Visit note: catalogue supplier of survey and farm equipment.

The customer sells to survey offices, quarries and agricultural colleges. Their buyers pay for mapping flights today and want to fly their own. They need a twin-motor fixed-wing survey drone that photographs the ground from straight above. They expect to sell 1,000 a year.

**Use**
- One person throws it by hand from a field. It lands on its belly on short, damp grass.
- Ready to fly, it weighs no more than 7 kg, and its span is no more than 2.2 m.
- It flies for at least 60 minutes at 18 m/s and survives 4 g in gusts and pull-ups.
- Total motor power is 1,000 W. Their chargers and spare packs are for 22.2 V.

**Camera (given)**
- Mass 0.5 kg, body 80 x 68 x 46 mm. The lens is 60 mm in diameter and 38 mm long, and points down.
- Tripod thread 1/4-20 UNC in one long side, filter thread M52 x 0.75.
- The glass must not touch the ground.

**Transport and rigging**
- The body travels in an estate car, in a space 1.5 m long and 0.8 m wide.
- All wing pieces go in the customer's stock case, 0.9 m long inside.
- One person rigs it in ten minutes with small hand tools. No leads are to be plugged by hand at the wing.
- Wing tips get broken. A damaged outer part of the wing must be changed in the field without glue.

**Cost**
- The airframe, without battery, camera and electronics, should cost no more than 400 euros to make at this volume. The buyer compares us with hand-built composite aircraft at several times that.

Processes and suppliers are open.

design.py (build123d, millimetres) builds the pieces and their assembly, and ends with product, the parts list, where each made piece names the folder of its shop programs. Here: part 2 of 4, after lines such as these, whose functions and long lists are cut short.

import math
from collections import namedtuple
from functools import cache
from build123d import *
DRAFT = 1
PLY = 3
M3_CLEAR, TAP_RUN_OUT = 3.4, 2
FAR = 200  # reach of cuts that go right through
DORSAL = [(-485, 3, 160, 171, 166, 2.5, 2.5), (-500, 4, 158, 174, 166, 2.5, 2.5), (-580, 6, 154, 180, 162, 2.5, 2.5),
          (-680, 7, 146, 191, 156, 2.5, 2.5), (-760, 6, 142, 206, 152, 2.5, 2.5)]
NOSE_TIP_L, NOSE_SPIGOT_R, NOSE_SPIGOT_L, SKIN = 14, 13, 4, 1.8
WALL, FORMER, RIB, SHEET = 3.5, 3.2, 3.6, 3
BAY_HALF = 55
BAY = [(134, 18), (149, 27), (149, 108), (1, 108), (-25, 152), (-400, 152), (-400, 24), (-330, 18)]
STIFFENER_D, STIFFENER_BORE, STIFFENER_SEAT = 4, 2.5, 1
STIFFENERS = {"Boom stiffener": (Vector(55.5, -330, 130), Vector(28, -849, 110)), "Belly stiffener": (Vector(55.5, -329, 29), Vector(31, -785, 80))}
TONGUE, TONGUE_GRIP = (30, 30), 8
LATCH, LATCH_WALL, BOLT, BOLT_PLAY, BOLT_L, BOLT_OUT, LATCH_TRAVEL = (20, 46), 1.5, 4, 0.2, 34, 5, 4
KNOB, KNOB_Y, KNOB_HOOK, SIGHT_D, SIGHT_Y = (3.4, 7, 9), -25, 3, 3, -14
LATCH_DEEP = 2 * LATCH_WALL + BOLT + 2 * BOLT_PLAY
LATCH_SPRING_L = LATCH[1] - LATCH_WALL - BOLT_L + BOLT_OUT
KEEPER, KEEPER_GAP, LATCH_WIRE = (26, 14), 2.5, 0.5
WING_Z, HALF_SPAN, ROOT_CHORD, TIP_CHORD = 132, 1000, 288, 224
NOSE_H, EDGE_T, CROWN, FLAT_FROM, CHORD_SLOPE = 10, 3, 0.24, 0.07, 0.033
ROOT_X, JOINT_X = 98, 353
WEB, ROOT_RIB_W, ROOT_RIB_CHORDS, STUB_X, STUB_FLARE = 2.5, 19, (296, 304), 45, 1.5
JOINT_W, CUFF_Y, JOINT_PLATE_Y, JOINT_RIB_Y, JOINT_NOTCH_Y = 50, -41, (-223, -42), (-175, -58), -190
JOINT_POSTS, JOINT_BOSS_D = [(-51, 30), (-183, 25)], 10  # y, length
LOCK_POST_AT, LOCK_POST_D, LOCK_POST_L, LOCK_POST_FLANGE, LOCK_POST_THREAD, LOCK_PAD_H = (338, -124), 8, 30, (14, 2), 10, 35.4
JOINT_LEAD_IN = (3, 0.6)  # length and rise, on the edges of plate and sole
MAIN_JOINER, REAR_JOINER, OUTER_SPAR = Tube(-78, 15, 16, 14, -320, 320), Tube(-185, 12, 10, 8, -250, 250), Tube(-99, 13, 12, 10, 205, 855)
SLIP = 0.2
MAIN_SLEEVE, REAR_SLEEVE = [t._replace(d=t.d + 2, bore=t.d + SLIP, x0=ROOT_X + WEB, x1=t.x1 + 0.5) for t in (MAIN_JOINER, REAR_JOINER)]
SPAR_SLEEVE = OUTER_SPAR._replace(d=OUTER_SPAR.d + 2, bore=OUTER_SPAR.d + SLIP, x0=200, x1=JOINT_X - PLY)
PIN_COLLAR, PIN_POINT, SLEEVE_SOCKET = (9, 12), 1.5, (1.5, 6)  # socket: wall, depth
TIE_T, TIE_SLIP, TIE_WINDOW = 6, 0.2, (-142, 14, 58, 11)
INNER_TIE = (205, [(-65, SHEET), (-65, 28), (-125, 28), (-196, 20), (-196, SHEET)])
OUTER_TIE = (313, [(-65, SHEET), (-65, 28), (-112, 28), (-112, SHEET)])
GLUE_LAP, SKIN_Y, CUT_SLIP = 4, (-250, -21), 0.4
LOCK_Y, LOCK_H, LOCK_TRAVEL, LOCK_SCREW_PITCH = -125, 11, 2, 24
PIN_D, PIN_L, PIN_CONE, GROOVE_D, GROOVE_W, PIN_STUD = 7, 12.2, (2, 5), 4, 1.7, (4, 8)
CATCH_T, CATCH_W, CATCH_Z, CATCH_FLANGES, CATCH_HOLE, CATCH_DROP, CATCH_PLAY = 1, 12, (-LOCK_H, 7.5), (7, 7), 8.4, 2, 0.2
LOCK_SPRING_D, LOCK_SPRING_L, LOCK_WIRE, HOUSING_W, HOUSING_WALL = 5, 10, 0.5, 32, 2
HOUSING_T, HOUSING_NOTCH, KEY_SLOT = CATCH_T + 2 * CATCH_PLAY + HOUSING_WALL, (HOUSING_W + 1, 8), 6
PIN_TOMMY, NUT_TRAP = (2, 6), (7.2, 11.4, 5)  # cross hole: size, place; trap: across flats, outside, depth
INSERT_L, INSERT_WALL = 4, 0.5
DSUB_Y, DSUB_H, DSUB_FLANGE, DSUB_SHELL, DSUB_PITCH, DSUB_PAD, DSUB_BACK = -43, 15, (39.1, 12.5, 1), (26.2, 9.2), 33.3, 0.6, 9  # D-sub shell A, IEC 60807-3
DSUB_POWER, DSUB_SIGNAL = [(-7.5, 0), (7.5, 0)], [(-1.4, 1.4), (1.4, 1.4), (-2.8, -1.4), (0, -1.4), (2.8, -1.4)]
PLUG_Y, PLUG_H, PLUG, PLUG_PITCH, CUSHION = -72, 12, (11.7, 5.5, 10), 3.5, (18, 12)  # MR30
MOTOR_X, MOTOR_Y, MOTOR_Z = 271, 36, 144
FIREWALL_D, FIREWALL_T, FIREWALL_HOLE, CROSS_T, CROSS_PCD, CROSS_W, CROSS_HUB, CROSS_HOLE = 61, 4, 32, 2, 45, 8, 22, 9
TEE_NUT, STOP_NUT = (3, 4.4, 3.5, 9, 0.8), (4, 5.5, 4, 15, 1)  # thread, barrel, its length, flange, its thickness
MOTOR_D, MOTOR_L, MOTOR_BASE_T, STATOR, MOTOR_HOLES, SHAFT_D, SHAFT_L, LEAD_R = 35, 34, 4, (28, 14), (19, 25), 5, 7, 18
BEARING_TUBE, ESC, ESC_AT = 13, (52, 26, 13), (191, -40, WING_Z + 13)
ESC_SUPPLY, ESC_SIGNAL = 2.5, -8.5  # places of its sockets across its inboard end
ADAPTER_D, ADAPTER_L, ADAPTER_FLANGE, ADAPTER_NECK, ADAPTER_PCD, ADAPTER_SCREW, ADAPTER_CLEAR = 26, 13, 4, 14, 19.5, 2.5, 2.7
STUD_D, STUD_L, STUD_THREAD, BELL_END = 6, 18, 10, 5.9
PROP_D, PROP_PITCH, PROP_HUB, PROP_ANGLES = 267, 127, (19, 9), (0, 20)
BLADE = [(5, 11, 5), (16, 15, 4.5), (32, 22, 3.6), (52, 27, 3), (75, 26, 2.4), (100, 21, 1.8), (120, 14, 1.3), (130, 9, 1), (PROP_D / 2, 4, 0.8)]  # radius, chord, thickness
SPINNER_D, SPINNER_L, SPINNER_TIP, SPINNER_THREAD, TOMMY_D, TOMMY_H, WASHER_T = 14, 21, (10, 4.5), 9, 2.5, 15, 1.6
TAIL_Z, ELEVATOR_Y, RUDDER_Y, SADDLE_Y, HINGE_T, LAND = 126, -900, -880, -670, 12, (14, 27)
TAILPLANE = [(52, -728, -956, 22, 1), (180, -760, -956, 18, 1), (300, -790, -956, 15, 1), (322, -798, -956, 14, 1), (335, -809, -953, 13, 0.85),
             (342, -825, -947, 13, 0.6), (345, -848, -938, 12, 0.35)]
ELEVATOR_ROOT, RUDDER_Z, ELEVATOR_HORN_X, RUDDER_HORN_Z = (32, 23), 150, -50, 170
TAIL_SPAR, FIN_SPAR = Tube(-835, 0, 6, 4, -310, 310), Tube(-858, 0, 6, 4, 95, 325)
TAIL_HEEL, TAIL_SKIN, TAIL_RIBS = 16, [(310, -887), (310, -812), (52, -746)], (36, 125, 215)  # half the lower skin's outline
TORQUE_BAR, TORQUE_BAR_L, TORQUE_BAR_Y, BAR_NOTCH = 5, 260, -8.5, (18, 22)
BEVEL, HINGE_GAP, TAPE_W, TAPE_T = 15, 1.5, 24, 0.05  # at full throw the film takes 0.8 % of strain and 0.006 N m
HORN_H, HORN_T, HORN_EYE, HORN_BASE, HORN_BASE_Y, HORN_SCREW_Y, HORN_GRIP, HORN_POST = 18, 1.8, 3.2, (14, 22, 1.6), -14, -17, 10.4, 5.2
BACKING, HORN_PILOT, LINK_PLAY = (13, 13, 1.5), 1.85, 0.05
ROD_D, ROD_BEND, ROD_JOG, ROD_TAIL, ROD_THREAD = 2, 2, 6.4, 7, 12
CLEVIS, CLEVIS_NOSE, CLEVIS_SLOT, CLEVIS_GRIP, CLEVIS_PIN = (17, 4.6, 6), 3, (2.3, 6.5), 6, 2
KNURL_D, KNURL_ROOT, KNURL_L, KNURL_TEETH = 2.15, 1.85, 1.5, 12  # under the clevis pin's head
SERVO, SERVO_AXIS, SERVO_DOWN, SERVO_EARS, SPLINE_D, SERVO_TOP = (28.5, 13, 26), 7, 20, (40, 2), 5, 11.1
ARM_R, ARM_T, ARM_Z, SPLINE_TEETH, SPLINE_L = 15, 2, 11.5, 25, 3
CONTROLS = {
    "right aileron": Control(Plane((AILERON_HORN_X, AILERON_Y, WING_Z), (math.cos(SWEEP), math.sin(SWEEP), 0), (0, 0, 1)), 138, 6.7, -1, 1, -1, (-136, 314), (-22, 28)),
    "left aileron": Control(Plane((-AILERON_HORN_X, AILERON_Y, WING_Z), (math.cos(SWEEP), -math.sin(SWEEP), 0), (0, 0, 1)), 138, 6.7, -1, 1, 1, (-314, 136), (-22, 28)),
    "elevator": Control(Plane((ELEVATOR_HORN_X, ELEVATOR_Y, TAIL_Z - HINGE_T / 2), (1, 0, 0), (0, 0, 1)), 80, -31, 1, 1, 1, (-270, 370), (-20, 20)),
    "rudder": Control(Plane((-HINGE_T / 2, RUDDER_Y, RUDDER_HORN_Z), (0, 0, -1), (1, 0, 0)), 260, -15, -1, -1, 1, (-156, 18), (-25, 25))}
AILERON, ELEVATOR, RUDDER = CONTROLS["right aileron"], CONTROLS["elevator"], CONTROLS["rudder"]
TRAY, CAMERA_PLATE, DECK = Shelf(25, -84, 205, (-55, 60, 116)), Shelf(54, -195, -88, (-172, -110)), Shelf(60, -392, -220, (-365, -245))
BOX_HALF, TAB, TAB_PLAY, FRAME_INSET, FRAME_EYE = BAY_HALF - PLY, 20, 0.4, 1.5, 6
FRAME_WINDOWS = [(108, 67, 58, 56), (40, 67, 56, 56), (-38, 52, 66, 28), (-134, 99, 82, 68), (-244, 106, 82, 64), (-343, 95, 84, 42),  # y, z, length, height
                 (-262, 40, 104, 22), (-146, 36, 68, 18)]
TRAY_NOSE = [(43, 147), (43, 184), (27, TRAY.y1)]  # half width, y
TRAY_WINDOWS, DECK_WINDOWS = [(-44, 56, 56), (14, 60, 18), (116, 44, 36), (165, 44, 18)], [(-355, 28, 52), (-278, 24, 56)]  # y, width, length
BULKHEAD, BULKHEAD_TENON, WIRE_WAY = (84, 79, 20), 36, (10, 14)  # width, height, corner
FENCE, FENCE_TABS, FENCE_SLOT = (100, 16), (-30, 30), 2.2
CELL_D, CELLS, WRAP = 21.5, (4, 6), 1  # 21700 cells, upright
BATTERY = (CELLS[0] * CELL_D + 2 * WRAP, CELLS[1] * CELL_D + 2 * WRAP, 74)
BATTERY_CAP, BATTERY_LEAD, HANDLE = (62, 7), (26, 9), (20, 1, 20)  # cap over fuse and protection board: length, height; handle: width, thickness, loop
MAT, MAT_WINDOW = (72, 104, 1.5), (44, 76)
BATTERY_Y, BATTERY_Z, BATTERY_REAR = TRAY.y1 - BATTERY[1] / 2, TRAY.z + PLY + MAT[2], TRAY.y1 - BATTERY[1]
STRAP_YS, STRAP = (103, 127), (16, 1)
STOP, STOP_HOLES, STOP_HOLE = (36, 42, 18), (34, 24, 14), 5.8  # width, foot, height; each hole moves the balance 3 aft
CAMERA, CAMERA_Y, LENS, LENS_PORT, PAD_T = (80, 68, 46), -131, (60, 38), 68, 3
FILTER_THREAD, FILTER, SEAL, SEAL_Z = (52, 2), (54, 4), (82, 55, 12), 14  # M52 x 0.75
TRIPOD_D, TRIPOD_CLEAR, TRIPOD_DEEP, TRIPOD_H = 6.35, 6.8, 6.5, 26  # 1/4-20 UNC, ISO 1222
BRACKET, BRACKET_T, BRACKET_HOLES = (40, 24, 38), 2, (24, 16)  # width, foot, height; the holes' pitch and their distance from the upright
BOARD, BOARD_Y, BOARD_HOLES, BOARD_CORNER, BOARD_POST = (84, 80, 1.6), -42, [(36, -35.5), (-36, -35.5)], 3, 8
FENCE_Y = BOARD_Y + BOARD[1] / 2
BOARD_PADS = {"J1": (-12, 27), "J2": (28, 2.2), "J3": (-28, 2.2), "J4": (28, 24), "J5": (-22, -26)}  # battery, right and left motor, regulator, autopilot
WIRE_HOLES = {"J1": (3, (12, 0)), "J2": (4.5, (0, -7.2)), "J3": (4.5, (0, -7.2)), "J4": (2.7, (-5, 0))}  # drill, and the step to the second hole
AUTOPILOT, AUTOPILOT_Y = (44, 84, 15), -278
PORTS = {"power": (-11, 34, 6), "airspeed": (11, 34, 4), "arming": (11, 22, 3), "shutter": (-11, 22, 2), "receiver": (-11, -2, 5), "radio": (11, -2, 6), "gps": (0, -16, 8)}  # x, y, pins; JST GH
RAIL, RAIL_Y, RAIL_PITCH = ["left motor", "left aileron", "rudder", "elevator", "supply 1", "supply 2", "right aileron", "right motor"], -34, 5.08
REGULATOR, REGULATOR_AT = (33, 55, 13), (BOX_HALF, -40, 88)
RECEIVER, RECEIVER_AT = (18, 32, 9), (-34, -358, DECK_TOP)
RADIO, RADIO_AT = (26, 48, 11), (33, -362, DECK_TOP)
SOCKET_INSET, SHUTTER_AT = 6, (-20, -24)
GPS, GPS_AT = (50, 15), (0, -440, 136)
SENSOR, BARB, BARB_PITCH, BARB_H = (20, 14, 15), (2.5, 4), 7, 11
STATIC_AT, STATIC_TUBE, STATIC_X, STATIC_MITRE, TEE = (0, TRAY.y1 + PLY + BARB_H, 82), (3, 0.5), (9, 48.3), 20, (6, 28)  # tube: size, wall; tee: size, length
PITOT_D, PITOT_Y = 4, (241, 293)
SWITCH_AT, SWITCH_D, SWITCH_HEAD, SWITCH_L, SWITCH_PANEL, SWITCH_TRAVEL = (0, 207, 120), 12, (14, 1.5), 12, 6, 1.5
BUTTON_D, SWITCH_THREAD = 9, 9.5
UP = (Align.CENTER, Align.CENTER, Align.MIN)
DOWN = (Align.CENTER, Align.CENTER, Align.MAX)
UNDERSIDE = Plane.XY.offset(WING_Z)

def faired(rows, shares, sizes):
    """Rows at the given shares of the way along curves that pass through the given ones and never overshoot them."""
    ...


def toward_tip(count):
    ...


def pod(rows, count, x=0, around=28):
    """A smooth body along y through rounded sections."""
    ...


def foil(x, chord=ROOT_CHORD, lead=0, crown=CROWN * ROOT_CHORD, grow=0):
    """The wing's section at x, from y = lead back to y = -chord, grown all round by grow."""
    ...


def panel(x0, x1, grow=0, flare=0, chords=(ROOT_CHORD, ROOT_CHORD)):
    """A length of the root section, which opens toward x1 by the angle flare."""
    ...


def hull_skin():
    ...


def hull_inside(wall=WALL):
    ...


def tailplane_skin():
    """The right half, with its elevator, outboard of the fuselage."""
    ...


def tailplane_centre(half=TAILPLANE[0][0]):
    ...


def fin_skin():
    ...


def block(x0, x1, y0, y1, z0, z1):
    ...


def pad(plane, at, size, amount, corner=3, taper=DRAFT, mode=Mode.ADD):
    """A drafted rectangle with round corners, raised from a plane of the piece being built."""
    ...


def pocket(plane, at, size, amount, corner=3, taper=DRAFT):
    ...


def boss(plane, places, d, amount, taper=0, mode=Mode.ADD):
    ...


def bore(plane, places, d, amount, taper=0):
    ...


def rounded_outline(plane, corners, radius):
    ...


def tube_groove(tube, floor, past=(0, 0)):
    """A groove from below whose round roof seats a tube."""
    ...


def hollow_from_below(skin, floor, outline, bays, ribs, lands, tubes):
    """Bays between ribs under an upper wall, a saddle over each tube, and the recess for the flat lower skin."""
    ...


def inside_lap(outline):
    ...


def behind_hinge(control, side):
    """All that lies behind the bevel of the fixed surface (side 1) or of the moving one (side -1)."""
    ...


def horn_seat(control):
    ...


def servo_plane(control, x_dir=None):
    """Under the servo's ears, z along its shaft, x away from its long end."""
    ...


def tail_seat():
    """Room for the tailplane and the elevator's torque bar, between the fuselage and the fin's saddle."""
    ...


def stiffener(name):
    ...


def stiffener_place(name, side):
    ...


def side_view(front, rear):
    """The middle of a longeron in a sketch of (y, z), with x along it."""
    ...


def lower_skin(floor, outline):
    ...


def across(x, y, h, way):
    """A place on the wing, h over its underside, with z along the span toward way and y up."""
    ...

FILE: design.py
@cache
def make_joint_plate_right():
    edge, (run, rise) = JOINT_X - JOINT_W / 2, JOINT_LEAD_IN
    with BuildPart() as plate:
        add(panel(JOINT_X - JOINT_W, JOINT_X + JOINT_W, SKIN))
        add(panel(JOINT_X - 2 * JOINT_W, JOINT_X + 2 * JOINT_W), mode=Mode.SUBTRACT)
        pad(UNDERSIDE.offset(NOSE_H), (JOINT_X, sum(JOINT_PLATE_Y) / 2), (JOINT_W, JOINT_PLATE_Y[1] - JOINT_PLATE_Y[0]), 40, 3, 0, Mode.INTERSECT)
        for y, length in JOINT_POSTS:
            boss(UNDERSIDE.offset(length), [(JOINT_X, y)], JOINT_BOSS_D, 3.6, -DRAFT)
            bore(UNDERSIDE.offset(length + SKIN), [(JOINT_X, y)], 6.4, 6, -DRAFT)
            bore(UNDERSIDE, [(JOINT_X, y)], M3_CLEAR, 40)
        boss(UNDERSIDE.offset(LOCK_PAD_H), [LOCK_POST_AT], 11, -1.9, -DRAFT)
        bore(UNDERSIDE, [LOCK_POST_AT], 4.5, 40)
        pocket(UNDERSIDE.offset(SHEET + LOCK_POST_L), (edge, LOCK_POST_AT[1]), (2 * (LOCK_POST_AT[0] - edge) + LOCK_POST_D + 1, LOCK_POST_D + 1), -3, 3, 0)  # seats on the post
        add(panel(edge + run + 1, edge - 1, -rise / run, math.degrees(math.atan(rise / run))), mode=Mode.SUBTRACT)
    return plate.part


def make_joint_plate_left():
    return mirror(make_joint_plate_right(), Plane.YZ)


def make_joint_sole():
    """The lower joint plate; the joint lies at x = 0."""
    with BuildPart() as plate:
        pad(Plane.XY, (0, sum(JOINT_PLATE_Y) / 2), (JOINT_W, JOINT_PLATE_Y[1] - JOINT_PLATE_Y[0]), -SKIN, 4, 3)
        bore(Plane.XY, [(0, y) for y, _ in JOINT_POSTS], M3_CLEAR, -SKIN)
        with BuildSketch(Plane.XZ):
            Polygon((JOINT_W / 2 - JOINT_LEAD_IN[0], 0), (JOINT_W / 2, -JOINT_LEAD_IN[1]), (JOINT_W / 2, 0), align=None)
            mirror(about=Plane.YZ)
        extrude(amount=ROOT_CHORD, dir=(0, -1, 0), mode=Mode.SUBTRACT)
    return plate.part


# ---------------------------------------------------------------- Tail
def tail_outline():
    return [*TAIL_SKIN, *[(-x, y) for x, y in reversed(TAIL_SKIN)]]


def make_tail_skin():
    with BuildPart() as skin:
        lower_skin(TAIL_Z - HINGE_T / 2, tail_outline())
        bore(Plane.XY, [(0, FIN_SPAR.y)], FIN_SPAR.d + 1, FAR)
    return skin.part


def make_tailplane():
    with BuildPart() as tail:
        add(tailplane_skin())
        mirror(about=Plane.YZ)
        add(tailplane_centre())
        hollow_from_below(tail.part, TAIL_Z - HINGE_T / 2, tail_outline(), inside_lap(tail_outline()), [k * x for x in TAIL_RIBS for k in (1, -1)],
                          [(-8, 8, ELEVATOR_Y, TAIL_SPAR.y)], [TAIL_SPAR])
        add(behind_hinge(ELEVATOR, 1), mode=Mode.SUBTRACT)
        tube_groove(TAIL_SPAR, TAIL_Z)
        bore(Plane.XY, [(0, FIN_SPAR.y)], FIN_SPAR.d + 0.1, FAR)
    return tail.part


@cache
def make_elevator_right():
    with BuildPart() as elevator:
        add(tailplane_skin())
        add(tailplane_centre())
        add(behind_hinge(ELEVATOR, -1), mode=Mode.INTERSECT)
        with BuildSketch():
            Polygon((-FAR, ELEVATOR_Y + 2), (-FAR, TAILPLANE[0][2] - 2), (ELEVATOR_ROOT[1], TAILPLANE[0][2] - 2), (ELEVATOR_ROOT[0], ELEVATOR_Y + 2), align=None)
        extrude(amount=FAR, mode=Mode.SUBTRACT)
        pocket(ELEVATOR.frame.offset(TORQUE_BAR), (-ELEVATOR_HORN_X, TORQUE_BAR_Y), (TORQUE_BAR_L, TORQUE_BAR), -TORQUE_BAR - 1, 0, -DRAFT)
    return elevator.part


def make_elevator_left():
    half = mirror(make_elevator_right(), Plane.YZ)
    with BuildPart() as elevator:
        add(half)
        horn_seat(ELEVATOR)
    return elevator.part


def saddle_hollow():
    return hull_inside() & block(-FAR, FAR, FIN_SPAR.y + 2 * FIN_SPAR.d, SADDLE_Y - WALL, TAIL_Z - 1, FAR)


def make_fin():
    """The fin, with the saddle that closes the tail cone over the tailplane."""
    with BuildPart() as fin:
        add(fin_skin())
        add(behind_hinge(RUDDER, 1), mode=Mode.SUBTRACT)
        add(pod(DORSAL, 10, around=16))
        add(hull_skin())
        add(block(-FAR, FAR, -6 * FAR, SADDLE_Y, TAIL_Z, 2 * FAR), mode=Mode.INTERSECT)
        add(saddle_hollow(), mode=Mode.SUBTRACT)
        tail_seat()
        bore(Plane.XY, [(0, FIN_SPAR.y)], FIN_SPAR.d + 0.1, FIN_SPAR.x1)
    return fin.part


def make_rudder():
    with BuildPart() as rudder:
        add(fin_skin())
        add(behind_hinge(RUDDER, -1), mode=Mode.INTERSECT)
        split(bisect_by=Plane.XY.offset(RUDDER_Z))
        horn_seat(RUDDER)
    return rudder.part


# ---------------------------------------------------------------- Control runs
def hinge_tape(control, waist=None):
    with BuildPart() as tape:
        with BuildSketch():
            with Locations((sum(control.tape) / 2, 0)):
                RectangleRounded(control.tape[1] - control.tape[0], TAPE_W, 2)
            with Locations((0, HORN_BASE_Y)):
                RectangleRounded(HORN_BASE[0] + 1, HORN_BASE[1] + 1, 1, mode=Mode.SUBTRACT)
            if waist:  # only a band under the torque bar passes through the fuselage
                with Locations((sum(control.tape) / 2, TORQUE_BAR_Y + TORQUE_BAR / 2 + TAPE_W / 2)):
                    RectangleRounded(waist, TAPE_W, 2, mode=Mode.SUBTRACT)
        extrude(amount=-TAPE_T)
    return tape.part


def make_aileron_tape():
    return hinge_tape(AILERON)


def make_elevator_tape():
    return hinge_tape(ELEVATOR, 2 * ELEVATOR_ROOT[0] + 2)


def make_rudder_tape():
    return hinge_tape(RUDDER)


def horn_blank():
    """Its eye lies square over the hinge line; its post goes through the foam to the backing plate."""
    with BuildPart() as horn:
        with BuildSketch(Plane.YZ):
            with Locations((0, -HORN_H)):
                Circle(HORN_EYE)
            Polygon((HORN_BASE_Y - 9, -1), (-0.7 * HORN_EYE, -HORN_H - 0.7 * HORN_EYE), (0.9 * HORN_EYE, -HORN_H + 0.4 * HORN_EYE), (HORN_BASE_Y + 10, -1), align=None)
        extrude(amount=HORN_T / 2, both=True)
        for way in (1, -1):
            pad(Plane.YZ, (HORN_BASE_Y, -HORN_BASE[2] / 2), HORN_BASE[1:], way * HORN_BASE[0] / 2, 0, 0.6)
        boss(Plane.XY.offset(-1), [(0, HORN_SCREW_Y)], HORN_POST, HORN_GRIP + 1)
        bore(Plane.XY.offset(HORN_GRIP), [(0, HORN_SCREW_Y)], HORN_PILOT, 1 - HORN_GRIP, DRAFT / 2)
    return horn.part


def make_horn():
    with BuildPart() as horn:
        add(horn_blank())
        bore(Plane.YZ.offset(-HORN_T), [(0, -HORN_H)], CLEVIS_PIN + LINK_PLAY, 2 * HORN_T)
    return horn.part


def make_backing_plate():
    with BuildPart() as plate:
        pad(Plane.XY, (0, 0), BACKING, BACKING[2], 3, 5)
        bore(Plane.XY, [(0, 0)], 2.4, BACKING[2])
    return plate.part


def rod_span(control):
    """From the arm's hole to the horn's eye, in the control's frame."""
    return Vector(0, -control.reach, -HORN_H - control.height - control.arm * ARM_R)


def rod_length(control):
    return round(rod_span(control).length - (CLEVIS[0] - CLEVIS_NOSE - CLEVIS_GRIP))


def pushrod(control):
    """A Z-bend at the origin for the servo arm, and an M2 thread for the clevis."""
    with BuildPart() as rod:
        with BuildLine(Plane.XZ) as path:
            FilletPolyline((-ROD_TAIL, -ROD_JOG), (0, -ROD_JOG), (0, 0), (rod_length(control), 0), radius=ROD_BEND)
        with BuildSketch(Plane((-ROD_TAIL, 0, -ROD_JOG), z_dir=(1, 0, 0))):
            Circle(ROD_D / 2)
        sweep(path=path.line)
    return rod.part


def make_aileron_rod():
    return pushrod(AILERON)


def make_elevator_rod():
    return pushrod(ELEVATOR)


def make_rudder_rod():
    return pushrod(RUDDER)


def clevis_blank():
    with BuildPart() as clevis:
        for way in (1, -1):
            pad(Plane.XZ, (CLEVIS[0] / 2 - CLEVIS_NOSE, 0), (CLEVIS[0], CLEVIS[2]), way * CLEVIS[1] / 2, 1)
        pocket(Plane.XZ.offset(-CLEVIS[1]), (0, 0), (2 * CLEVIS_SLOT[1], CLEVIS_SLOT[0] + 0.1), 2 * CLEVIS[1], 0.8)
    return clevis.part


def make_clevis():
    with BuildPart() as clevis:
        add(clevis_blank())
        Hole(CLEVIS_PIN / 2)
        bore(Plane.YZ.offset(CLEVIS_SLOT[1] - 1), [(0, 0)], ROD_D, CLEVIS[0])
    return clevis.part


def spline_outline(plane, play=0):
    with BuildSketch(plane) as teeth:
        Polygon(*[Vector(SPLINE_D / 2 + play - 0.3 * (k % 2), 0).rotate(Axis.Z, k * 180 / SPLINE_TEETH) for k in range(2 * SPLINE_TEETH)], align=None)
    return teeth.sketch


def make_servo_case():
    middle, lid = (SERVO_AXIS - SERVO[0] / 2, 0), SERVO[2] - SERVO_DOWN
    with BuildPart() as case:
        pad(Plane.XY.offset(-SERVO_DOWN), middle, SERVO, SERVO[2], 1, 0)
        pad(Plane.XY, middle, (SERVO_EARS[0], SERVO[1]), SERVO_EARS[1], 1.5, 0)
        bore(Plane.XY, [(middle[0] + k * (SERVO_EARS[0] / 2 - 2.8), 0) for k in (1, -1)], 2.2, SERVO_EARS[1])
        boss(Plane.XY.offset(lid), [(0, 0), (-5, 0)], 10, 1.5)
        bore(Plane.XY.offset(lid - 2), [(0, 0)], SPLINE_D + 0.1, 4)
    return case.part


def make_servo_output():
    low = SERVO[2] - SERVO_DOWN - 2
    with BuildPart() as output:
        boss(Plane.XY.offset(low), [(0, 0)], SPLINE_D, SERVO_TOP - SPLINE_L - low)
        extrude(spline_outline(Plane.XY.offset(SERVO_TOP), -0.02), -SPLINE_L)
        bore(Plane.XY.offset(SERVO_TOP), [(0, 0)], 2, -5)
    return output.part


def make_servo_arm():
    top = Plane.XY.offset(ARM_Z + ARM_T / 2)
    with BuildPart() as arm:
        with BuildSketch(top):
            SlotCenterPoint((ARM_R / 2, 0), (ARM_R, 0), 6)
        extrude(amount=-ARM_T)
        boss(top, [(0, 0)], SPLINE_D + 2.6, SERVO_TOP - SPLINE_L + 0.3 - top.origin.Z)
        extrude(spline_outline(Plane.XY.offset(SERVO_TOP)), -SPLINE_L, mode=Mode.SUBTRACT)
        bore(top, [(0, 0)], 2.2, -ARM_T)
        bore(top, [(ARM_R, 0)], ROD_D + LINK_PLAY, -ARM_T)
    return arm.part


def arm_place(control):
    return servo_plane(control, (0, 0, control.arm)).location


def rod_place(control):
    return control.frame.location * Plane(Vector(0, 0, -HORN_H) - rod_span(control), rod_span(control), (-control.hand, 0, 0)).location


def clevis_place(control):
    return control.frame.location * Plane((0, 0, -HORN_H), -rod_span(control), (-control.hand, 0, 0)).location


# ---------------------------------------------------------------- Hatch latches
def make_latch_lid():
    with BuildPart() as lid:
        pad(Plane.XY.offset(-LATCH_WALL), (0, -LATCH[1] / 2), LATCH, LATCH_WALL, 3, 5)
        pocket(Plane.XY, (0, KNOB_Y - LATCH_TRAVEL / 2), (KNOB[0] + 2 * BOLT_PLAY, KNOB[1] + LATCH_TRAVEL), -LATCH_WALL, BOLT_PLAY, 0)
        bore(Plane.XY, [(0, SIGHT_Y)], SIGHT_D, -LATCH_WALL)
    return lid.part


def make_latch_tray():
    rim, way = Plane.XY.offset(-LATCH_WALL), BOLT + 2 * BOLT_PLAY
    with BuildPart() as tray:
        pad(rim, (0, -LATCH[1] / 2), (way + 2 * LATCH_WALL, LATCH[1]), -way - LATCH_WALL, 0.5)
        pocket(rim, (0, LATCH_WALL - LATCH[1] / 2), (way, LATCH[1]), -way, 0.5)
    return tray.part


def make_latch_bolt():
    """The knob overhangs the finger that draws it, so that the same push lifts the hatch."""
    top, lead_in = -LATCH_WALL - BOLT_PLAY, 3.2
    rear, front = KNOB_Y - KNOB[1] / 2, KNOB_Y + KNOB[1] / 2
    bar = [(BOLT_OUT - BOLT_L, top), (BOLT_OUT - BOLT_L, top - BOLT), (BOLT_OUT - lead_in, top - BOLT), (BOLT_OUT, top - BOLT + lead_in), (BOLT_OUT, top)]
    knob = [(rear, KNOB[2]), (rear, top - 1), (front, top - 1), (front, 2), (front + KNOB_HOOK, KNOB[2] - 1.5), (front + KNOB_HOOK, KNOB[2])]
    with BuildPart() as bolt:
        for outline, width in ((bar, BOLT), (knob, KNOB[0])):
            extrude(rounded_outline(Plane.YZ, outline, 0.3), width / 2, both=True, taper=DRAFT)
    return bolt.part


def make_latch_keeper():
    with BuildPart() as keeper:
        pad(Plane.XY, (0, KEEPER_GAP + KEEPER[1] / 2), KEEPER, -LATCH_WALL, 2, 0)
    return keeper.part


def make_hatch_tongue():
    with BuildPart() as tongue:
        pad(Plane.XY, (0, 0), TONGUE, PLY, 5, 0)
    return tongue.part


def sleeve(d, hole, length):
    with BuildPart() as tube:
        with BuildSketch():
            Circle(d / 2)
            if hole:
                Circle(hole / 2, mode=Mode.SUBTRACT)
        extrude(amount=length)
    return tube.part


def make_latch_spring():
    return sleeve(BOLT, BOLT - 2 * LATCH_WIRE, LATCH_SPRING_L)


# ---------------------------------------------------------------- Wing lock: z inboard from the rib's web, y up from the pin
def make_lock_pin():
    r, stud = PIN_D / 2, PIN_STUD[0] / 2
    with BuildPart() as pin:
        with BuildSketch(Plane.XZ):
            Polygon((0, -PIN_STUD[1]), (stud - 0.5, -PIN_STUD[1]), (stud, 0.5 - PIN_STUD[1]), (stud, 0), (r, 0), (r, WEB), (GROOVE_D / 2, WEB),
                    (GROOVE_D / 2, WEB + GROOVE_W), (r, WEB + GROOVE_W), (r, PIN_L - PIN_CONE[1]), (PIN_CONE[0] / 2, PIN_L), (0, PIN_L), align=None)
        revolve(axis=Axis.Z)
        bore(Plane.YZ.offset(-PIN_D), [(0, PIN_TOMMY[1])], PIN_TOMMY[0], 2 * PIN_D)  # for a tommy bar
    return pin.part


def make_lock_catch():
    """The spring stands on its upper flange; the lower one is the button."""
    (low, high), (button, seat), back, t = CATCH_Z, CATCH_FLANGES, CATCH_PLAY, CATCH_T
    with BuildPart() as catch:
        with BuildSketch(Plane.YZ) as section:
            Polygon((low, back), (high, back), (high, back + seat), (high - t, back + seat), (high - t, back + t), (low + t, back + t),
                    (low + t, back + button), (low, back + button), align=None)
            fillet([v for v in section.vertices() if abs(v.Y - back - t) < 0.01], t)
            fillet([v for v in section.vertices() if abs(v.Y - back) < 0.01], 2 * t)
        extrude(amount=CATCH_W / 2, both=True)
        bore(Plane.XY, [(0, -CATCH_DROP)], CATCH_HOLE, 2 * t)
    return catch.part


def make_lock_housing():
    """Its foot lies flush with the rib and guards the button from the thrower's hand; the lock screws' key reaches it through a slot."""
    way, low, ledge, roof = CATCH_W + 2 * CATCH_PLAY + 0.2, CATCH_Z[0] + CATCH_T + LOCK_TRAVEL, CATCH_Z[1] - CATCH_T, CATCH_Z[1] + LOCK_SPRING_L
    wide, top, deep, floor = way + 2 * HOUSING_WALL, roof + HOUSING_WALL, CATCH_FLANGES[1] + 4 * CATCH_PLAY, CATCH_Z[0] - CATCH_PLAY
    with BuildPart() as housing:
        pad(Plane.XY, (0, (floor - 1 + top) / 2), (wide, top - floor + 1), deep + HOUSING_WALL, 0.5)
        pad(Plane.XY, (0, floor - HOUSING_WALL / 2), (HOUSING_W, HOUSING_WALL), deep + HOUSING_WALL, 0.5)
        pad(Plane.XY, (0, 0), (HOUSING_W, 9), INSERT_L, 3)
        pocket(Plane.XY, (0, (floor + ledge) / 2 + 1), (way, ledge - floor), CATCH_T + 2 * CATCH_PLAY, 0)
        for y in (low, ledge):  # room for the catch's bends
            pocket(Plane.XY, (0, y), (way, 2 * CATCH_T), 2 * CATCH_T + CATCH_PLAY, 0)
        for y0, y1 in ((floor, low), (ledge, roof)):  # chambers of the button and the spring
            pocket(Plane.XY, (0, (y0 + y1) / 2), (way, y1 - y0 + 0.1), deep, 0)
        pocket(Plane.XY, (0, floor), (KEY_SLOT, 2.5 * HOUSING_WALL), deep, 0)
        pocket(Plane.XY.offset(HOUSING_T), (0, (low + ledge) / 2), (way - 0.6, ledge - low + 1), deep, 0, -DRAFT)
        bore(Plane.XY, [(0, 0)], PIN_D + 0.4, HOUSING_T)
        bore(Plane.XY, [(k * LOCK_SCREW_PITCH / 2, 0) for k in (1, -1)], 2 + 2 * INSERT_WALL, INSERT_L)
    return housing.part


def make_lock_spring():
    return sleeve(LOCK_SPRING_D, LOCK_SPRING_D - 2 * LOCK_WIRE, LOCK_SPRING_L)


def make_lock_post():
    """Bonded through the inner wing; the outer panel's lock screw goes into it."""
    with BuildPart() as post:
        Cylinder(LOCK_POST_FLANGE[0] / 2, LOCK_POST_FLANGE[1], align=UP)
        Cylinder(LOCK_POST_D / 2, LOCK_POST_L, align=UP)
        chamfer(post.edges().sort_by(Axis.Z)[-1], 0.5)
        bore(Plane.XY.offset(LOCK_POST_L), [(0, 0)], 4, -LOCK_POST_THREAD)
        bore(Plane.XY.offset(LOCK_POST_L), [(0, 0)], 3.3, -LOCK_POST_THREAD - TAP_RUN_OUT)
    return post.part


def root_connector(plug):
    """D-sub 7W2: z = 0 is the flange's front, the solder cups point to +z."""
    inside = (DSUB_SHELL[0] - 1.2, DSUB_SHELL[1] - 1.2)
    with BuildPart() as connector:
        pad(Plane.XY, (0, 0), DSUB_FLANGE, DSUB_FLANGE[2], 1, 0)
        bore(Plane.XY, [(k * DSUB_PITCH / 2, 0) for k in (1, -1)], 3.1, DSUB_FLANGE[2])
        pad(Plane.XY, (0, 0), DSUB_SHELL, DSUB_BACK / 2, 2.5, 0)
        boss(Plane.XY, DSUB_POWER, 4.6, DSUB_BACK)
        boss(Plane.XY, DSUB_SIGNAL, 1.5, DSUB_BACK)
        pad(Plane.XY, (0, 0), DSUB_SHELL if plug else inside, -6, 2.5, 0)
        if plug:
            pocket(Plane.XY, (0, 0), (inside[0] + 0.2, inside[1] + 0.2), -6, 2.5, 0)
        for contacts, d in ((DSUB_POWER, 3.6), (DSUB_SIGNAL, 1)):
            boss(Plane.XY, contacts, d, -5) if plug else bore(Plane.XY, contacts, d, -6)
    return connector.part


def make_root_plug():
    return root_connector(True)


def make_root_socket():
    return root_connector(False)


def panel_connector(plug):
    contacts = [(k * PLUG_PITCH, 0) for k in (-1, 0, 1)]
    with BuildPart() as connector:
        pad(Plane.XY, (0, 0), PLUG, PLUG[2] - 2, 2, 0)
        boss(Plane.XY, contacts, 2.4, PLUG[2])
        boss(Plane.XY, contacts, 2, -5) if plug else bore(Plane.XY, contacts, 2, 5.5)
    return connector.part


def make_panel_plug():
    return panel_connector(True)


def make_panel_socket():
    return panel_connector(False)


def make_plug_cushion():
    """Lets a panel connector float in its rib, so that the spar bears and the contacts don't."""
    with BuildPart() as cushion:
        pad(Plane.XY, (0, 0), CUSHION, PLY, 3, 0)
        pocket(Plane.XY, (0, 0), PLUG, PLY, 2, 0)
    return cushion.part


# ---------------------------------------------------------------- Plywood
def spar_tie(outline, tubes, window=None):
    """Lying flat. The two ties pass the outer spar's couple, 290 and 220 N at 4 g, from its sleeve to the main sleeve."""
    with BuildPart() as tie:
        extrude(rounded_outline(Plane.XY, outline, 2), TIE_T)
        for tube in tubes:
            bore(Plane.XY, [(tube.y, tube.h)], tube.d + TIE_SLIP, TIE_T)
        if window:
            pocket(Plane.XY, window[:2], window[2:], TIE_T, 5, 0)
    return tie.part


def make_inner_tie():
    return spar_tie(INNER_TIE[1], [MAIN_SLEEVE, SPAR_SLEEVE, REAR_SLEEVE], TIE_WINDOW)


def make_outer_tie():
    return spar_tie(OUTER_TIE[1], [MAIN_SLEEVE, SPAR_SLEEVE])


def make_joint_rib():
    """Drawn at x = 0 to PLY."""
    with BuildPart() as rib:
        extrude(Face(foil(0, grow=-0.1)), PLY, dir=(1, 0, 0))
        add(block(0, PLY, *JOINT_RIB_Y, 0, FAR), mode=Mode.INTERSECT)
        bore(Plane.YZ, [(OUTER_SPAR.y, WING_Z + OUTER_SPAR.h)], OUTER_SPAR.d + CUT_SLIP, PLY)
        pocket(Plane.YZ, (PLUG_Y, WING_Z + PLUG_H), CUSHION, PLY, 3, 0)
    return rib.part


def make_side_frame():
    """Lying flat: its x is the aircraft's y, its y the aircraft's z. It hangs the three shelves from the two joiners, and takes the longerons in slots."""
    with BuildPart() as frame:
        with BuildSketch() as outline:
            Polygon(*BAY, align=None)
            offset(amount=-FRAME_INSET, kind=Kind.INTERSECTION)
            fillet(outline.vertices(), 4)
            for tube in (MAIN_JOINER, REAR_JOINER):
                with Locations((tube.y, WING_Z + tube.h)):
                    Circle(tube.d / 2 + FRAME_EYE)
                    Circle((tube.d + CUT_SLIP) / 2, mode=Mode.SUBTRACT)
            for y, z, length, height in [*FRAME_WINDOWS, (DSUB_Y + 10, WING_Z + DSUB_H + 4, 54, 34)]:
                with Locations((y, z)):
                    RectangleRounded(length, height, 8, mode=Mode.SUBTRACT)
            with Locations(*[(y, shelf.z + PLY / 2 + TAB_PLAY / 2) for shelf in (TRAY, CAMERA_PLATE, DECK) for y in shelf.tabs]):
                Rectangle(TAB + TAB_PLAY, PLY + TAB_PLAY, mode=Mode.SUBTRACT)
            for front, rear in STIFFENERS.values():
                with Locations(side_view(front, rear)):
                    RectangleRounded((rear - front).length + STIFFENER_D, STIFFENER_D + SLIP, 1.5, mode=Mode.SUBTRACT)
        extrude(amount=PLY)
    return frame.part


def shelf_outline(shelf, front=None):
    with Locations((0, shelf.y0)):
        Rectangle(2 * BOX_HALF, (front or shelf.y1) - shelf.y0, align=(Align.CENTER, Align.MIN))
    with Locations(*[(0, y) for y in shelf.tabs]):
        Rectangle(2 * BAY_HALF - TAB_PLAY, TAB)


def shelf_windows(windows):
    for y, width, length in windows:
        with Locations((0, y)):
            RectangleRounded(width, length, 8, mode=Mode.SUBTRACT)


def bracket_holes():
    return [(k * BRACKET_HOLES[0] / 2, -BRACKET_HOLES[1]) for k in (1, -1)]

def make_battery_tray():
    nose = [(TRAY_NOSE[0][0], 0), *TRAY_NOSE, (BULKHEAD_TENON / 2, TRAY.y1), (BULKHEAD_TENON / 2, TRAY.y1 + PLY)]
    with BuildPart() as tray:
        with BuildSketch():
            shelf_outline(TRAY, TRAY_NOSE[0][1])
            Polygon(*nose, *[(-x, y) for x, y in reversed(nose)], align=None)
            shelf_windows(TRAY_WINDOWS)
            with Locations((0, TRAY.y1)):
                RectangleRounded(WIRE_WAY[0], 2 * WIRE_WAY[1], 3, mode=Mode.SUBTRACT)
            with Locations(*[(k * (BATTERY[0] / 2 + PLY / 2), y) for k in (1, -1) for y in STRAP_YS]):
                RectangleRounded(PLY, STRAP[0] + 2, 1, mode=Mode.SUBTRACT)
            with Locations(*[(x, FENCE_Y - PLY / 2) for x in FENCE_TABS]):
                Rectangle(TAB + TAB_PLAY, PLY + TAB_PLAY, mode=Mode.SUBTRACT)
            with Locations((0, BATTERY_REAR - STOP_HOLES[0])):
                Circle(STOP_NUT[1] / 2, mode=Mode.SUBTRACT)
            with Locations(*[(x, y + BOARD_Y) for x, y in BOARD_HOLES]):
                Circle(M3_CLEAR / 2, mode=Mode.SUBTRACT)
        extrude(amount=PLY)
    return tray.part


def make_battery_bulkhead():
    """The pack's front stop, lying flat; y = 0 is the tray's underside."""
    with BuildPart() as bulkhead:
        with BuildSketch():
            RectangleRounded(*BULKHEAD, align=(Align.CENTER, Align.MIN))
            Rectangle(BULKHEAD_TENON + TAB_PLAY, 2 * PLY, mode=Mode.SUBTRACT)
            RectangleRounded(WIRE_WAY[0], 2 * WIRE_WAY[1], 3, mode=Mode.SUBTRACT)
        extrude(amount=PLY)
    return bulkhead.part


def make_board_fence():
    """Lying flat. Its slot holds and guards the power board's front edge; the board's two screws lie under the main hatch."""
    with BuildPart() as fence:
        with BuildSketch():
            RectangleRounded(*FENCE, 2, align=(Align.CENTER, Align.MIN))
            with Locations(*[(x, 0) for x in FENCE_TABS]):
                Rectangle(TAB, 2 * PLY)
            with Locations((0, BOARD_POST)):
                Rectangle(BOARD[0] + 1, FENCE_SLOT, align=(Align.CENTER, Align.MIN), mode=Mode.SUBTRACT)
        extrude(amount=PLY)
    return fence.part


def make_camera_plate():
    with BuildPart() as plate:
        with BuildSketch():
            shelf_outline(CAMERA_PLATE)
            with Locations((0, CAMERA_Y)):
                Circle(LENS[0] / 2 + 1, mode=Mode.SUBTRACT)
            with Locations(*[(x, y + CAMERA_Y - CAMERA[1] / 2) for x, y in bracket_holes()]):
                Circle(M3_CLEAR / 2, mode=Mode.SUBTRACT)
        extrude(amount=PLY)
    return plate.part


def make_avionics_deck():
    with BuildPart() as deck:
        with BuildSketch():
            shelf_outline(DECK)
            shelf_windows(DECK_WINDOWS)
        extrude(amount=PLY)
    return deck.part


def make_firewall():
    with BuildPart() as wall:
        with BuildSketch():
            Circle(FIREWALL_D / 2)
            Circle(FIREWALL_HOLE / 2, mode=Mode.SUBTRACT)
            with PolarLocations(LEAD_R - 2, 4):
                RectangleRounded(14, 14, 3, mode=Mode.SUBTRACT)  # phase leads and cooling air
            with PolarLocations(CROSS_PCD / 2, 4, 45):
                Circle(TEE_NUT[1] / 2, mode=Mode.SUBTRACT)
        extrude(amount=FIREWALL_T)
    return wall.part


# ---------------------------------------------------------------- Propeller drive: z forward from the motor's base, y down
def motor_holes():
    return [Rot(0, 0, 45 + 90 * k) * Pos(MOTOR_HOLES[k % 2] / 2, 0) for k in range(4)]


def make_motor_cross():
    with BuildPart() as cross:
        with BuildSketch() as outline:
            Circle(CROSS_HUB / 2)
            for turn in (45, -45):
                SlotCenterToCenter(CROSS_PCD, CROSS_W, rotation=turn)
            fillet([v for v in outline.vertices() if abs(Vector(v).length - CROSS_HUB / 2) < 0.01 and abs(v.Y) > 1], 3)
            Circle(CROSS_HOLE / 2, mode=Mode.SUBTRACT)
            with Locations(*motor_holes(), *cross_holes()):
                Circle(M3_CLEAR / 2, mode=Mode.SUBTRACT)
        extrude(amount=CROSS_T)
    return cross.part


def cross_holes():
    return [Rot(0, 0, 45 + 90 * k) * Pos(CROSS_PCD / 2, 0) for k in range(4)]


def make_motor_base():
    with BuildPart() as base:
        Cylinder(MOTOR_D / 2 - 1, MOTOR_BASE_T, align=UP)
        pad(Plane.XY, (0, LEAD_R - 2), (12, 8), MOTOR_BASE_T, 2, 0)  # the leads' outlet
        Cylinder(BEARING_TUBE / 2, MOTOR_L - 6, align=UP)  # holds the two ball bearings
        Hole(SHAFT_D / 2 + 0.03)
        bore(Plane.XY, motor_holes(), 3, MOTOR_BASE_T)
    return base.part


def make_motor_stator():
    with BuildPart() as stator:
        with Locations((0, 0, MOTOR_L / 2)):
            Cylinder(STATOR[0] / 2, STATOR[1])
            Cylinder(STATOR[0] / 2 - 1, STATOR[1] + 6)  # the coils' heads
            with PolarLocations(STATOR[0] / 2 - 2, 12):
                Box(8, 1.2, MOTOR_L, mode=Mode.SUBTRACT)
        Hole(BEARING_TUBE / 2, 2 * MOTOR_L)
    return stator.part


def adapter_holes():
    return [Rot(0, 0, 90 * k) * Pos(ADAPTER_PCD / 2, 0) for k in range(4)]


def make_motor_bell():
    with BuildPart() as bell:
        boss(Plane.XY.offset(MOTOR_L), [(0, 0)], MOTOR_D, MOTOR_BASE_T + 0.5 - MOTOR_L)
        chamfer(bell.edges().sort_by(Axis.Z)[-1], 4)
        bore(Plane.XY, [(0, 0)], STATOR[0] + 0.6, MOTOR_L - BELL_END)
        bore(Plane.XY.offset(MOTOR_L), [Rot(0, 0, 22.5 + 45 * k) * Pos(14, 0) for k in range(8)], 4, -6)  # cooling windows
        boss(Plane.XY.offset(0.5), [(0, 0)], SHAFT_D - 0.02, MOTOR_L + SHAFT_L - 0.5)
        bore(Plane.XY.offset(MOTOR_L), adapter_holes(), ADAPTER_SCREW, -BELL_END)
    return bell.part


def make_propeller_adapter():
    """Four screws hold its flange to the bell; the shaft only centres it."""
    top = ADAPTER_L + STUD_L
    with BuildPart() as adapter:
        with BuildSketch(Plane.XZ):
            Polygon((0, 0), (ADAPTER_D / 2, 0), (ADAPTER_D / 2, ADAPTER_FLANGE), (ADAPTER_NECK / 2, ADAPTER_FLANGE), (ADAPTER_NECK / 2, ADAPTER_L),
                    (STUD_D / 2, ADAPTER_L), (STUD_D / 2, top - 0.7), (STUD_D / 2 - 0.7, top), (0, top), align=None)
        revolve(axis=Axis.Z)
        bore(Plane.XY, [(0, 0)], SHAFT_D, SHAFT_L + 0.5)
        bore(Plane.XY, [(0, 0)], SHAFT_D - 0.2, SHAFT_L + 1.2)
        bore(Plane.XY, [(0, 0)], SHAFT_D + 0.8, 0.4, 45)
        bore(Plane.XY, adapter_holes(), ADAPTER_CLEAR, ADAPTER_FLANGE)
    return adapter.part


def spinner_profile():
    with BuildSketch(Plane.XZ) as profile:
        Polygon((0, 0), (SPINNER_D / 2, 0), (SPINNER_D / 2, SPINNER_THREAD), (SPINNER_TIP[0] / 2, SPINNER_L), (0, SPINNER_L), align=None)
        fillet(profile.vertices().group_by(Axis.Y)[-1].sort_by(Axis.X)[-1], SPINNER_TIP[1])
    return profile.sketch


def make_spinner_nut():
    with BuildPart() as nut:
        revolve(spinner_profile(), Axis.Z)
        bore(Plane.XY, [(0, 0)], STUD_D, SPINNER_THREAD)
        bore(Plane.XY, [(0, 0)], STUD_D - 1, SPINNER_THREAD + TAP_RUN_OUT)
        bore(Plane.YZ.offset(-SPINNER_D), [(0, TOMMY_H)], TOMMY_D, 2 * SPINNER_D)  # for a tommy bar
    return nut.part


def make_left_hand_propeller_adapter():
    """For the right motor: its stud is M6 left-hand, so that the propeller's drag tightens the nut."""
    return make_propeller_adapter()


def make_left_hand_spinner_nut():
    return make_spinner_nut()


@cache
def make_propeller_left():
    """Right-handed about +z: the inboard blade runs down."""
    sections = []
    for r, chord, thick in faired(BLADE, toward_tip(16), 2):
        pitch = min(math.atan(PROP_PITCH / (2 * math.pi * r)), math.radians(12 + 0.8 * r))
        plane = Plane((r, 0, PROP_HUB[1] / 2), (0, math.cos(pitch), math.sin(pitch)), (1, 0, 0))
        at = lambda share, h: plane.from_local_coords((chord * (0.45 - share), h))
        sections.append(Wire([Edge.make_bezier(at(0, 0), at(0, thick), at(0.6, 0.7 * thick), at(1, 0.25)), Edge.make_line(at(1, 0.25), at(1, -0.25)),
                              Edge.make_bezier(at(1, -0.25), at(0.5, -0.3 * thick), at(0, -0.6 * thick), at(0, 0))]))
    with BuildPart() as propeller:
        Cylinder(PROP_HUB[0] / 2, PROP_HUB[1], align=UP, rotation=(0, 0, 90))
        with PolarLocations(0, 2):
            add(Solid.make_loft(sections))
        Hole(STUD_D / 2 + 0.03)
    return propeller.part


def make_propeller_right():
    return mirror(make_propeller_left(), Plane.XZ)


# ---------------------------------------------------------------- Payload and electronics
def angle_bracket(width, foot, height):
    t = BRACKET_T
    with BuildPart() as angle:
        with BuildSketch(Plane.YZ) as section:
            Polygon((-foot, 0), (0, 0), (0, height), (-t, height), (-t, t), (-foot, t), align=None)
            fillet(section.vertices().sort_by_distance((-t, t, 0))[0], t)
            fillet(section.vertices().sort_by_distance((0, 0, 0))[0], 2 * t)
        extrude(amount=width / 2, both=True)
    return angle.part


def make_camera_bracket():
    with BuildPart() as bracket:
        add(angle_bracket(*BRACKET))
        bore(Plane.XY, bracket_holes(), M3_CLEAR, BRACKET_T)
        bore(Plane.XZ, [(0, TRIPOD_H)], TRIPOD_CLEAR, BRACKET_T)
    return bracket.part


def make_battery_stop():
    """Stands behind the pack; one of its holes drops over the barrel of the tray's tee nut, which takes the throw in shear."""
    with BuildPart() as stop:
        add(angle_bracket(*STOP))
        bore(Plane.XY, [(0, -y) for y in STOP_HOLES], STOP_HOLE, BRACKET_T)
    return stop.part


def make_battery_mat():
    with BuildPart() as mat:
        pad(Plane.XY, (0, 0), MAT, MAT[2], 10, 0)
        pocket(Plane.XY, (0, 0), MAT_WINDOW, MAT[2], 8, 0)
    return mat.part


def make_camera_pad():
    with BuildPart() as cushion:
        pad(Plane.XY, (0, 0), CAMERA, PAD_T, 5, 0)
        bore(Plane.XY, [(0, 0)], LENS[0] + 1, PAD_T)
    return cushion.part


def make_autopilot_pad():
    with BuildPart() as cushion:
        pad(Plane.XY, (0, 0), AUTOPILOT, PAD_T, 5, 0)
    return cushion.part


def make_power_board():
    with BuildPart() as board:
        pad(Plane.XY, (0, 0), BOARD, BOARD[2], BOARD_CORNER, 0)
        bore(Plane.XY, BOARD_HOLES, 3.2, BOARD[2])
        for name, (d, step) in WIRE_HOLES.items():
            bore(Plane.XY, [BOARD_PADS[name], Vector(BOARD_PADS[name]) + step], d, BOARD[2])
    return board.part


def gh_socket(plane, at, pins):
    pocket(plane, at, (1.25 * pins + 1.7, 4.6), -3.2, 0, 0)  # JST GH


def casing(size, corner):
    with BuildPart() as unit:
        pad(Plane.XY, (0, 0), size, size[2], corner, 0)
        chamfer(unit.edges().group_by(Axis.Z)[-1], corner / 4)
    return unit.part


def rail_x(name):
    return (RAIL.index(name) - (len(RAIL) - 1) / 2) * RAIL_PITCH


def make_autopilot():
    top = Plane.XY.offset(AUTOPILOT[2])
    with BuildPart() as unit:
        add(casing(AUTOPILOT, 4))
        for x, y, pins in PORTS.values():
            gh_socket(top, (x, y), pins)
        for name in RAIL:
            pocket(top, (rail_x(name), RAIL_Y), (2.9, 8), -6.2, 0, 0)  # servo sockets, 2.54 pitch
    return unit.part


def radio_unit(size, aerial):
    top = Plane.XY.offset(size[2])
    with BuildPart() as unit:
        add(casing(size, 2))
        gh_socket(top, (0, size[1] / 2 - SOCKET_INSET), 4)
        boss(top, [(0, SOCKET_INSET - size[1] / 2)], *aerial)
    return unit.part


def make_receiver():
    return radio_unit(RECEIVER, (2, 62))


def make_telemetry_radio():
    return radio_unit(RADIO, (8, 62))


def make_servo_regulator():
    with BuildPart() as unit:
        add(casing(REGULATOR, 2))
        with Locations((0, 0, REGULATOR[2])):
            with GridLocations(4, 0, 7, 1):
                Box(2, REGULATOR[1], 4, mode=Mode.SUBTRACT)
    return unit.part


def make_motor_controller():
    """z = 0 is its back, and its heat sink lies on the cover; the motor's socket faces +x."""
    with BuildPart() as unit:
        add(casing(ESC, 3))
        pocket(Plane.YZ.offset(ESC[0] / 2), (0, ESC[2] / 2), (19.4, 8.4), -8.2, 0, 0)  # MR60
        pocket(Plane.YZ.offset(-ESC[0] / 2), (ESC_SUPPLY, ESC[2] / 2), (15.9, 8.4), 8.2, 0, 0)  # XT60
        boss(Plane.YZ.offset(1 - ESC[0] / 2), [(ESC_SUPPLY + k * 3.6, ESC[2] / 2) for k in (1, -1)], 3.5, 7.2)
        pocket(Plane.YZ.offset(-ESC[0] / 2), (ESC_SIGNAL, ESC[2] / 2), (2.9, 8), 6.2, 0, 0)  # servo socket, 2.54 pitch
    return unit.part


def make_satellite_receiver():
    with BuildPart() as unit:
        Cylinder(GPS[0] / 2, GPS[1], align=UP)
        fillet(unit.edges().sort_by(Axis.Z)[-1], 7)
    return unit.part


def make_airspeed_sensor():
    with BuildPart() as unit:
        add(casing(SENSOR, 2))
        boss(Plane.XZ, [(k * BARB_PITCH / 2, BARB_H) for k in (1, -1)], BARB[0], -SENSOR[1] / 2 - BARB[1])
        gh_socket(Plane.XZ.offset(SENSOR[1] / 2), (0, SENSOR[2] / 2), 4)
    return unit.part


def make_airspeed_probe():
    """A pitot tube along z."""
    with BuildPart() as probe:
        Cylinder(PITOT_D / 2, PITOT_Y[1] - PITOT_Y[0], align=UP)
        fillet(probe.edges().sort_by(Axis.Z)[-1], 1.2)
        Cylinder(BARB[0] / 2, BARB[1], align=DOWN)
        Hole(0.6)
    return probe.part


def make_static_tube():
    """Along x; its mitred end is a static port, flush with the flank. The autopilot calibrates out the place's fixed error."""
    d, wall = STATIC_TUBE
    with BuildPart() as tube:
        add(Plane.YZ.offset(STATIC_X[0]) * sleeve(d, d - 2 * wall, STATIC_X[1]))
        split(bisect_by=Plane((STATIC_X[1], 0, 0), z_dir=Vector(-1, 0, 0).rotate(Axis.Z, STATIC_MITRE)))
    return tube.part


def make_static_tee():
    """Joins the two ports, so that sideslip cancels."""
    branch = [(-BARB_PITCH, 0)]
    with BuildPart() as tee:
        boss(Plane.YZ.offset(-TEE[1] / 2), [(0, 0)], *TEE)
        boss(Plane.XY, branch, BARB[0], -TEE[0] / 2 - BARB[1])
        bore(Plane.XY, branch, 1.2, -TEE[0] / 2 - BARB[1])
        bore(Plane.YZ.offset(-TEE[1] / 2), [(0, 0)], 2, TEE[1])
        for way in (1, -1):
            bore(Plane.YZ.offset(way * STATIC_X[0]), [(0, 0)], STATIC_TUBE[0] + 0.1, way * TEE[1])
    return tee.part


def make_arming_switch():
    with BuildPart() as switch:
        Cylinder(SWITCH_HEAD[0] / 2, SWITCH_HEAD[1], align=UP)
        chamfer(switch.edges().sort_by(Axis.Z)[-1], 0.8)
        Cylinder(SWITCH_D / 2, SWITCH_THREAD, align=DOWN)
        Cylinder(SWITCH_D / 2 - 1, SWITCH_L, align=DOWN)
        bore(Plane.XY.offset(-1 - SWITCH_TRAVEL), [(0, 0)], BUTTON_D + 0.2, 9)
    return switch.part


def make_arming_button():
    with BuildPart() as button:
        boss(Plane.XY.offset(-1), [(0, 0)], BUTTON_D, 2.8)
    return button.part


def make_battery():
    corner = CELL_D / 2 + WRAP
    with BuildPart() as pack:
        pad(Plane.XY, (0, 0), BATTERY, BATTERY[2] + BATTERY_CAP[1], corner, 0)
        add(block(-FAR, FAR, BATTERY_CAP[0] - BATTERY[1] / 2, FAR, BATTERY[2], FAR), mode=Mode.SUBTRACT)
        fillet(pack.edges().group_by(Axis.Z)[0], 4)
    return pack.part


def make_battery_handle():
    """Webbing from end to end of the pack. Its slack stands as a loop, by which a finger draws the pack aft and then lifts it level."""
    (width, t, loop), rear = HANDLE, -BATTERY[1] / 2
    low, high, step = BATTERY[2], BATTERY[2] + BATTERY_CAP[1], BATTERY_CAP[0] - BATTERY[1] / 2
    with BuildPart() as handle:
        with BuildSketch(Plane.YZ):
            Polygon((rear, high), (step, high), (step, low), (-rear, low), (-rear, low + t), (step + t, low + t), (step + t, high + t), (rear, high + t), align=None)
            with Locations((rear + loop / 2, high + loop / 2)):
                RectangleRounded(loop, loop, 6)
                RectangleRounded(loop - 2 * t, loop - 2 * t, 6 - t, mode=Mode.SUBTRACT)
        extrude(amount=width / 2, both=True)
    return handle.part


def make_battery_strap():
    """Round the battery and the tray; z = 0 is the tray's underside."""
    height = PLY + MAT[2] + BATTERY[2] + BATTERY_CAP[1] + HANDLE[1]
    with BuildPart() as strap:
        with BuildSketch(Plane.XZ):
            with Locations((0, height / 2)):
                RectangleRounded(BATTERY[0] + 2 * STRAP[1], height + 2 * STRAP[1], STRAP[1])
                Rectangle(BATTERY[0], height, mode=Mode.SUBTRACT)
        extrude(amount=STRAP[0] / 2, both=True)
    return strap.part


def make_camera():
    with BuildPart() as camera:
        add(casing(CAMERA, 6))
        Cylinder(LENS[0] / 2, LENS[1], align=DOWN)
        bore(Plane.XY.offset(-LENS[1]), [(0, 0)], FILTER_THREAD[0], 2 * FILTER_THREAD[1])
        bore(Plane.XZ.offset(CAMERA[1] / 2), [(0, TRIPOD_H - PAD_T)], TRIPOD_D, -TRIPOD_DEEP)
        gh_socket(Plane.XY.offset(CAMERA[2]), SHUTTER_AT, 4)
    return camera.part


def make_lens_filter():
    """The glass that takes the dirt of a landing; it is unscrewed for cleaning or a change."""
    with BuildPart() as glass:
        Cylinder(FILTER[0] / 2, FILTER[1], align=DOWN)
        Cylinder(FILTER_THREAD[0] / 2, FILTER_THREAD[1], align=UP)
        bore(Plane.XY.offset(-FILTER[1]), [(0, 0)], FILTER_THREAD[0] - 3, FILTER[1] - 0.5)
    return glass.part


# ---------------------------------------------------------------- Standard parts
def carbon(tube):
    with BuildPart() as length:
        add(sleeve(tube.d, tube.bore, tube.x1 - tube.x0))
        chamfer(length.edges().filter_by(GeomType.CIRCLE).group_by(SortBy.RADIUS)[-1], 0.4 if tube.bore else PIN_POINT)
    return length.part


def make_torque_bar():
    with BuildPart() as bar:
        Box(TORQUE_BAR_L, TORQUE_BAR, TORQUE_BAR, align=UP)
        bore(Plane.YZ.offset(-TORQUE_BAR_L / 2), [(0, TORQUE_BAR / 2)], TORQUE_BAR - 1.5, TORQUE_BAR_L)
    return bar.part


def screw(d, length, head, height, key=0):
    """A button or pan head; key is its hexagon socket, or 0 for a cross recess."""
    with BuildPart() as part:
        Cylinder(head / 2, height, align=UP)
        fillet(part.edges().sort_by(Axis.Z)[-1], min(0.7 * height, 0.2 * head))
        Cylinder(d / 2, length, align=DOWN)
        with BuildSketch(Plane.XY.offset(height)):
            if key:
                RegularPolygon(key / 2, 6, major_radius=False)
            else:
                Rectangle(d, d / 4)
                Rectangle(d / 4, d)
        extrude(amount=-0.6 * height, mode=Mode.SUBTRACT)
    return part.part


def countersunk_screw(d, length):
    with BuildPart() as part:
        Cone(d / 2, 1.12 * d, 0.62 * d, align=DOWN)
        Cylinder(d / 2, length, align=DOWN)
        with BuildSketch():
            RegularPolygon(0.32 * d, 6, major_radius=False)
        extrude(amount=-d / 2, mode=Mode.SUBTRACT)
    return part.part


def cap_screw(d, length, head, key):
    with BuildPart() as part:
        Cylinder(head / 2, d, align=UP)
        Cylinder(d / 2, length, align=DOWN)
        with BuildSketch(Plane.XY.offset(d)):
            RegularPolygon(key / 2, 6, major_radius=False)
        extrude(amount=-d / 2, mode=Mode.SUBTRACT)
    return part.part


def heat_set_insert(d):
    with BuildPart() as part:
        Cylinder(d / 2 + INSERT_WALL, INSERT_L, align=DOWN)
        Hole(d / 2)
    return part.part


def hexagon(d, flats, length):
    """A nut or a threaded standoff."""
    with BuildPart() as part:
        with BuildSketch():
            RegularPolygon(flats / 2, 6, major_radius=False, rotation=30)
            Circle(d / 2, mode=Mode.SUBTRACT)
        extrude(amount=length)
    return part.part


def lock_nut(d, flats, length, overall):
    with BuildPart() as part:
        add(hexagon(d, flats, length))
        add(sleeve(flats - 0.4, d, overall))  # the nylon ring's collar
    return part.part


def make_clevis_pin():
    """Its knurl bites into the clevis's near cheek, and the horn's eye runs on the plain shank."""
    with BuildPart() as pin:
        Cylinder(1.75, 1.2, align=UP)
        fillet(pin.edges().sort_by(Axis.Z)[-1], 1)
        Cylinder(CLEVIS_PIN / 2, CLEVIS[2], align=DOWN)
        with BuildSketch():
            Polygon(*[Vector((KNURL_ROOT if k % 2 else KNURL_D) / 2, 0).rotate(Axis.Z, k * 180 / KNURL_TEETH) for k in range(2 * KNURL_TEETH)], align=None)
        extrude(amount=-KNURL_L)
    return pin.part


def tee_nut(d, barrel, length, flange, thickness):
    """Its four prongs, which bite into the plywood, are left out"""
    with BuildPart() as nut:
        Cylinder(barrel / 2, length, align=UP)
        Cylinder(flange / 2, thickness, align=DOWN)
        Hole(d / 2)
    return nut.part


def make_stop_screw():
    """DIN 464, M4 x 8."""
    with BuildPart() as part:
        with Locations((0, 0, 6)):
            Cylinder(8, 3.5, align=UP)
            with PolarLocations(8, 24):
                Box(0.6, 0.6, 7, rotation=(0, 0, 45), mode=Mode.SUBTRACT)
        Cylinder(4, 6, align=UP)
        Cylinder(STOP_NUT[0] / 2, 8, align=DOWN)
    return part.part


def make_camera_screw():
    with BuildPart() as part:
        Cylinder(9, 6, align=UP)
        with PolarLocations(9.6, 12):
            Cylinder(1.4, 6, align=UP, mode=Mode.SUBTRACT)
        Cylinder(TRIPOD_D / 2, BRACKET_T + TRIPOD_DEEP - 1, align=DOWN)
    return part.part


if __name__ == "__main__":
    SIDES = (1, -1)  # of handed copies the first is on the right, the second on the left
    controls = list(CONTROLS.values())

    def each(places, piece, *within):
        return [place * inner * piece for place in places for inner in within or [Pos()]]

    def spanwise(tube, sides=SIDES, floor=WING_Z):
        return each([across(side * tube.x0, tube.y, tube.h + floor - WING_Z, side) for side in sides], carbon(tube))

    def longerons(name):
        return each([stiffener_place(name, side) for side in SIDES], carbon(stiffener(name)))

    def tie_places(x):
        return [across(side * (x + TIE_T / 2) - TIE_T / 2, 0, 0, 1) for side in SIDES]

    over, upright = Rot(180, 0, 0), Rot(90, 0, 0)
    motors = [Plane((side * MOTOR_X, MOTOR_Y, MOTOR_Z), (1, 0, 0), (0, 1, 0)).location for side in SIDES]
    rotors = [motor * Rot(0, 0, angle) for motor, angle in zip(motors, PROP_ANGLES)]
    hubs = [rotor * Pos(0, 0, MOTOR_L + ADAPTER_L) for rotor in rotors]
    locks = [across(side * (ROOT_X - WEB), LOCK_Y, LOCK_H, -side) for side in SIDES]
    lock_spring = Pos(0, CATCH_Z[1], CATCH_FLANGES[1] - LOCK_SPRING_D / 2) * Rot(-90, 0, 0)
    latch_spring = Pos(0, LATCH_WALL - LATCH[1], -LATCH_DEEP / 2) * Rot(-90, 0, 0)
    skins = [Pos(), Pos(0, 0, 2 * WING_Z + SHEET) * Rot(0, 180, 0)]
    nacelles = [Pos(), Pos(-2 * MOTOR_X, 0)]
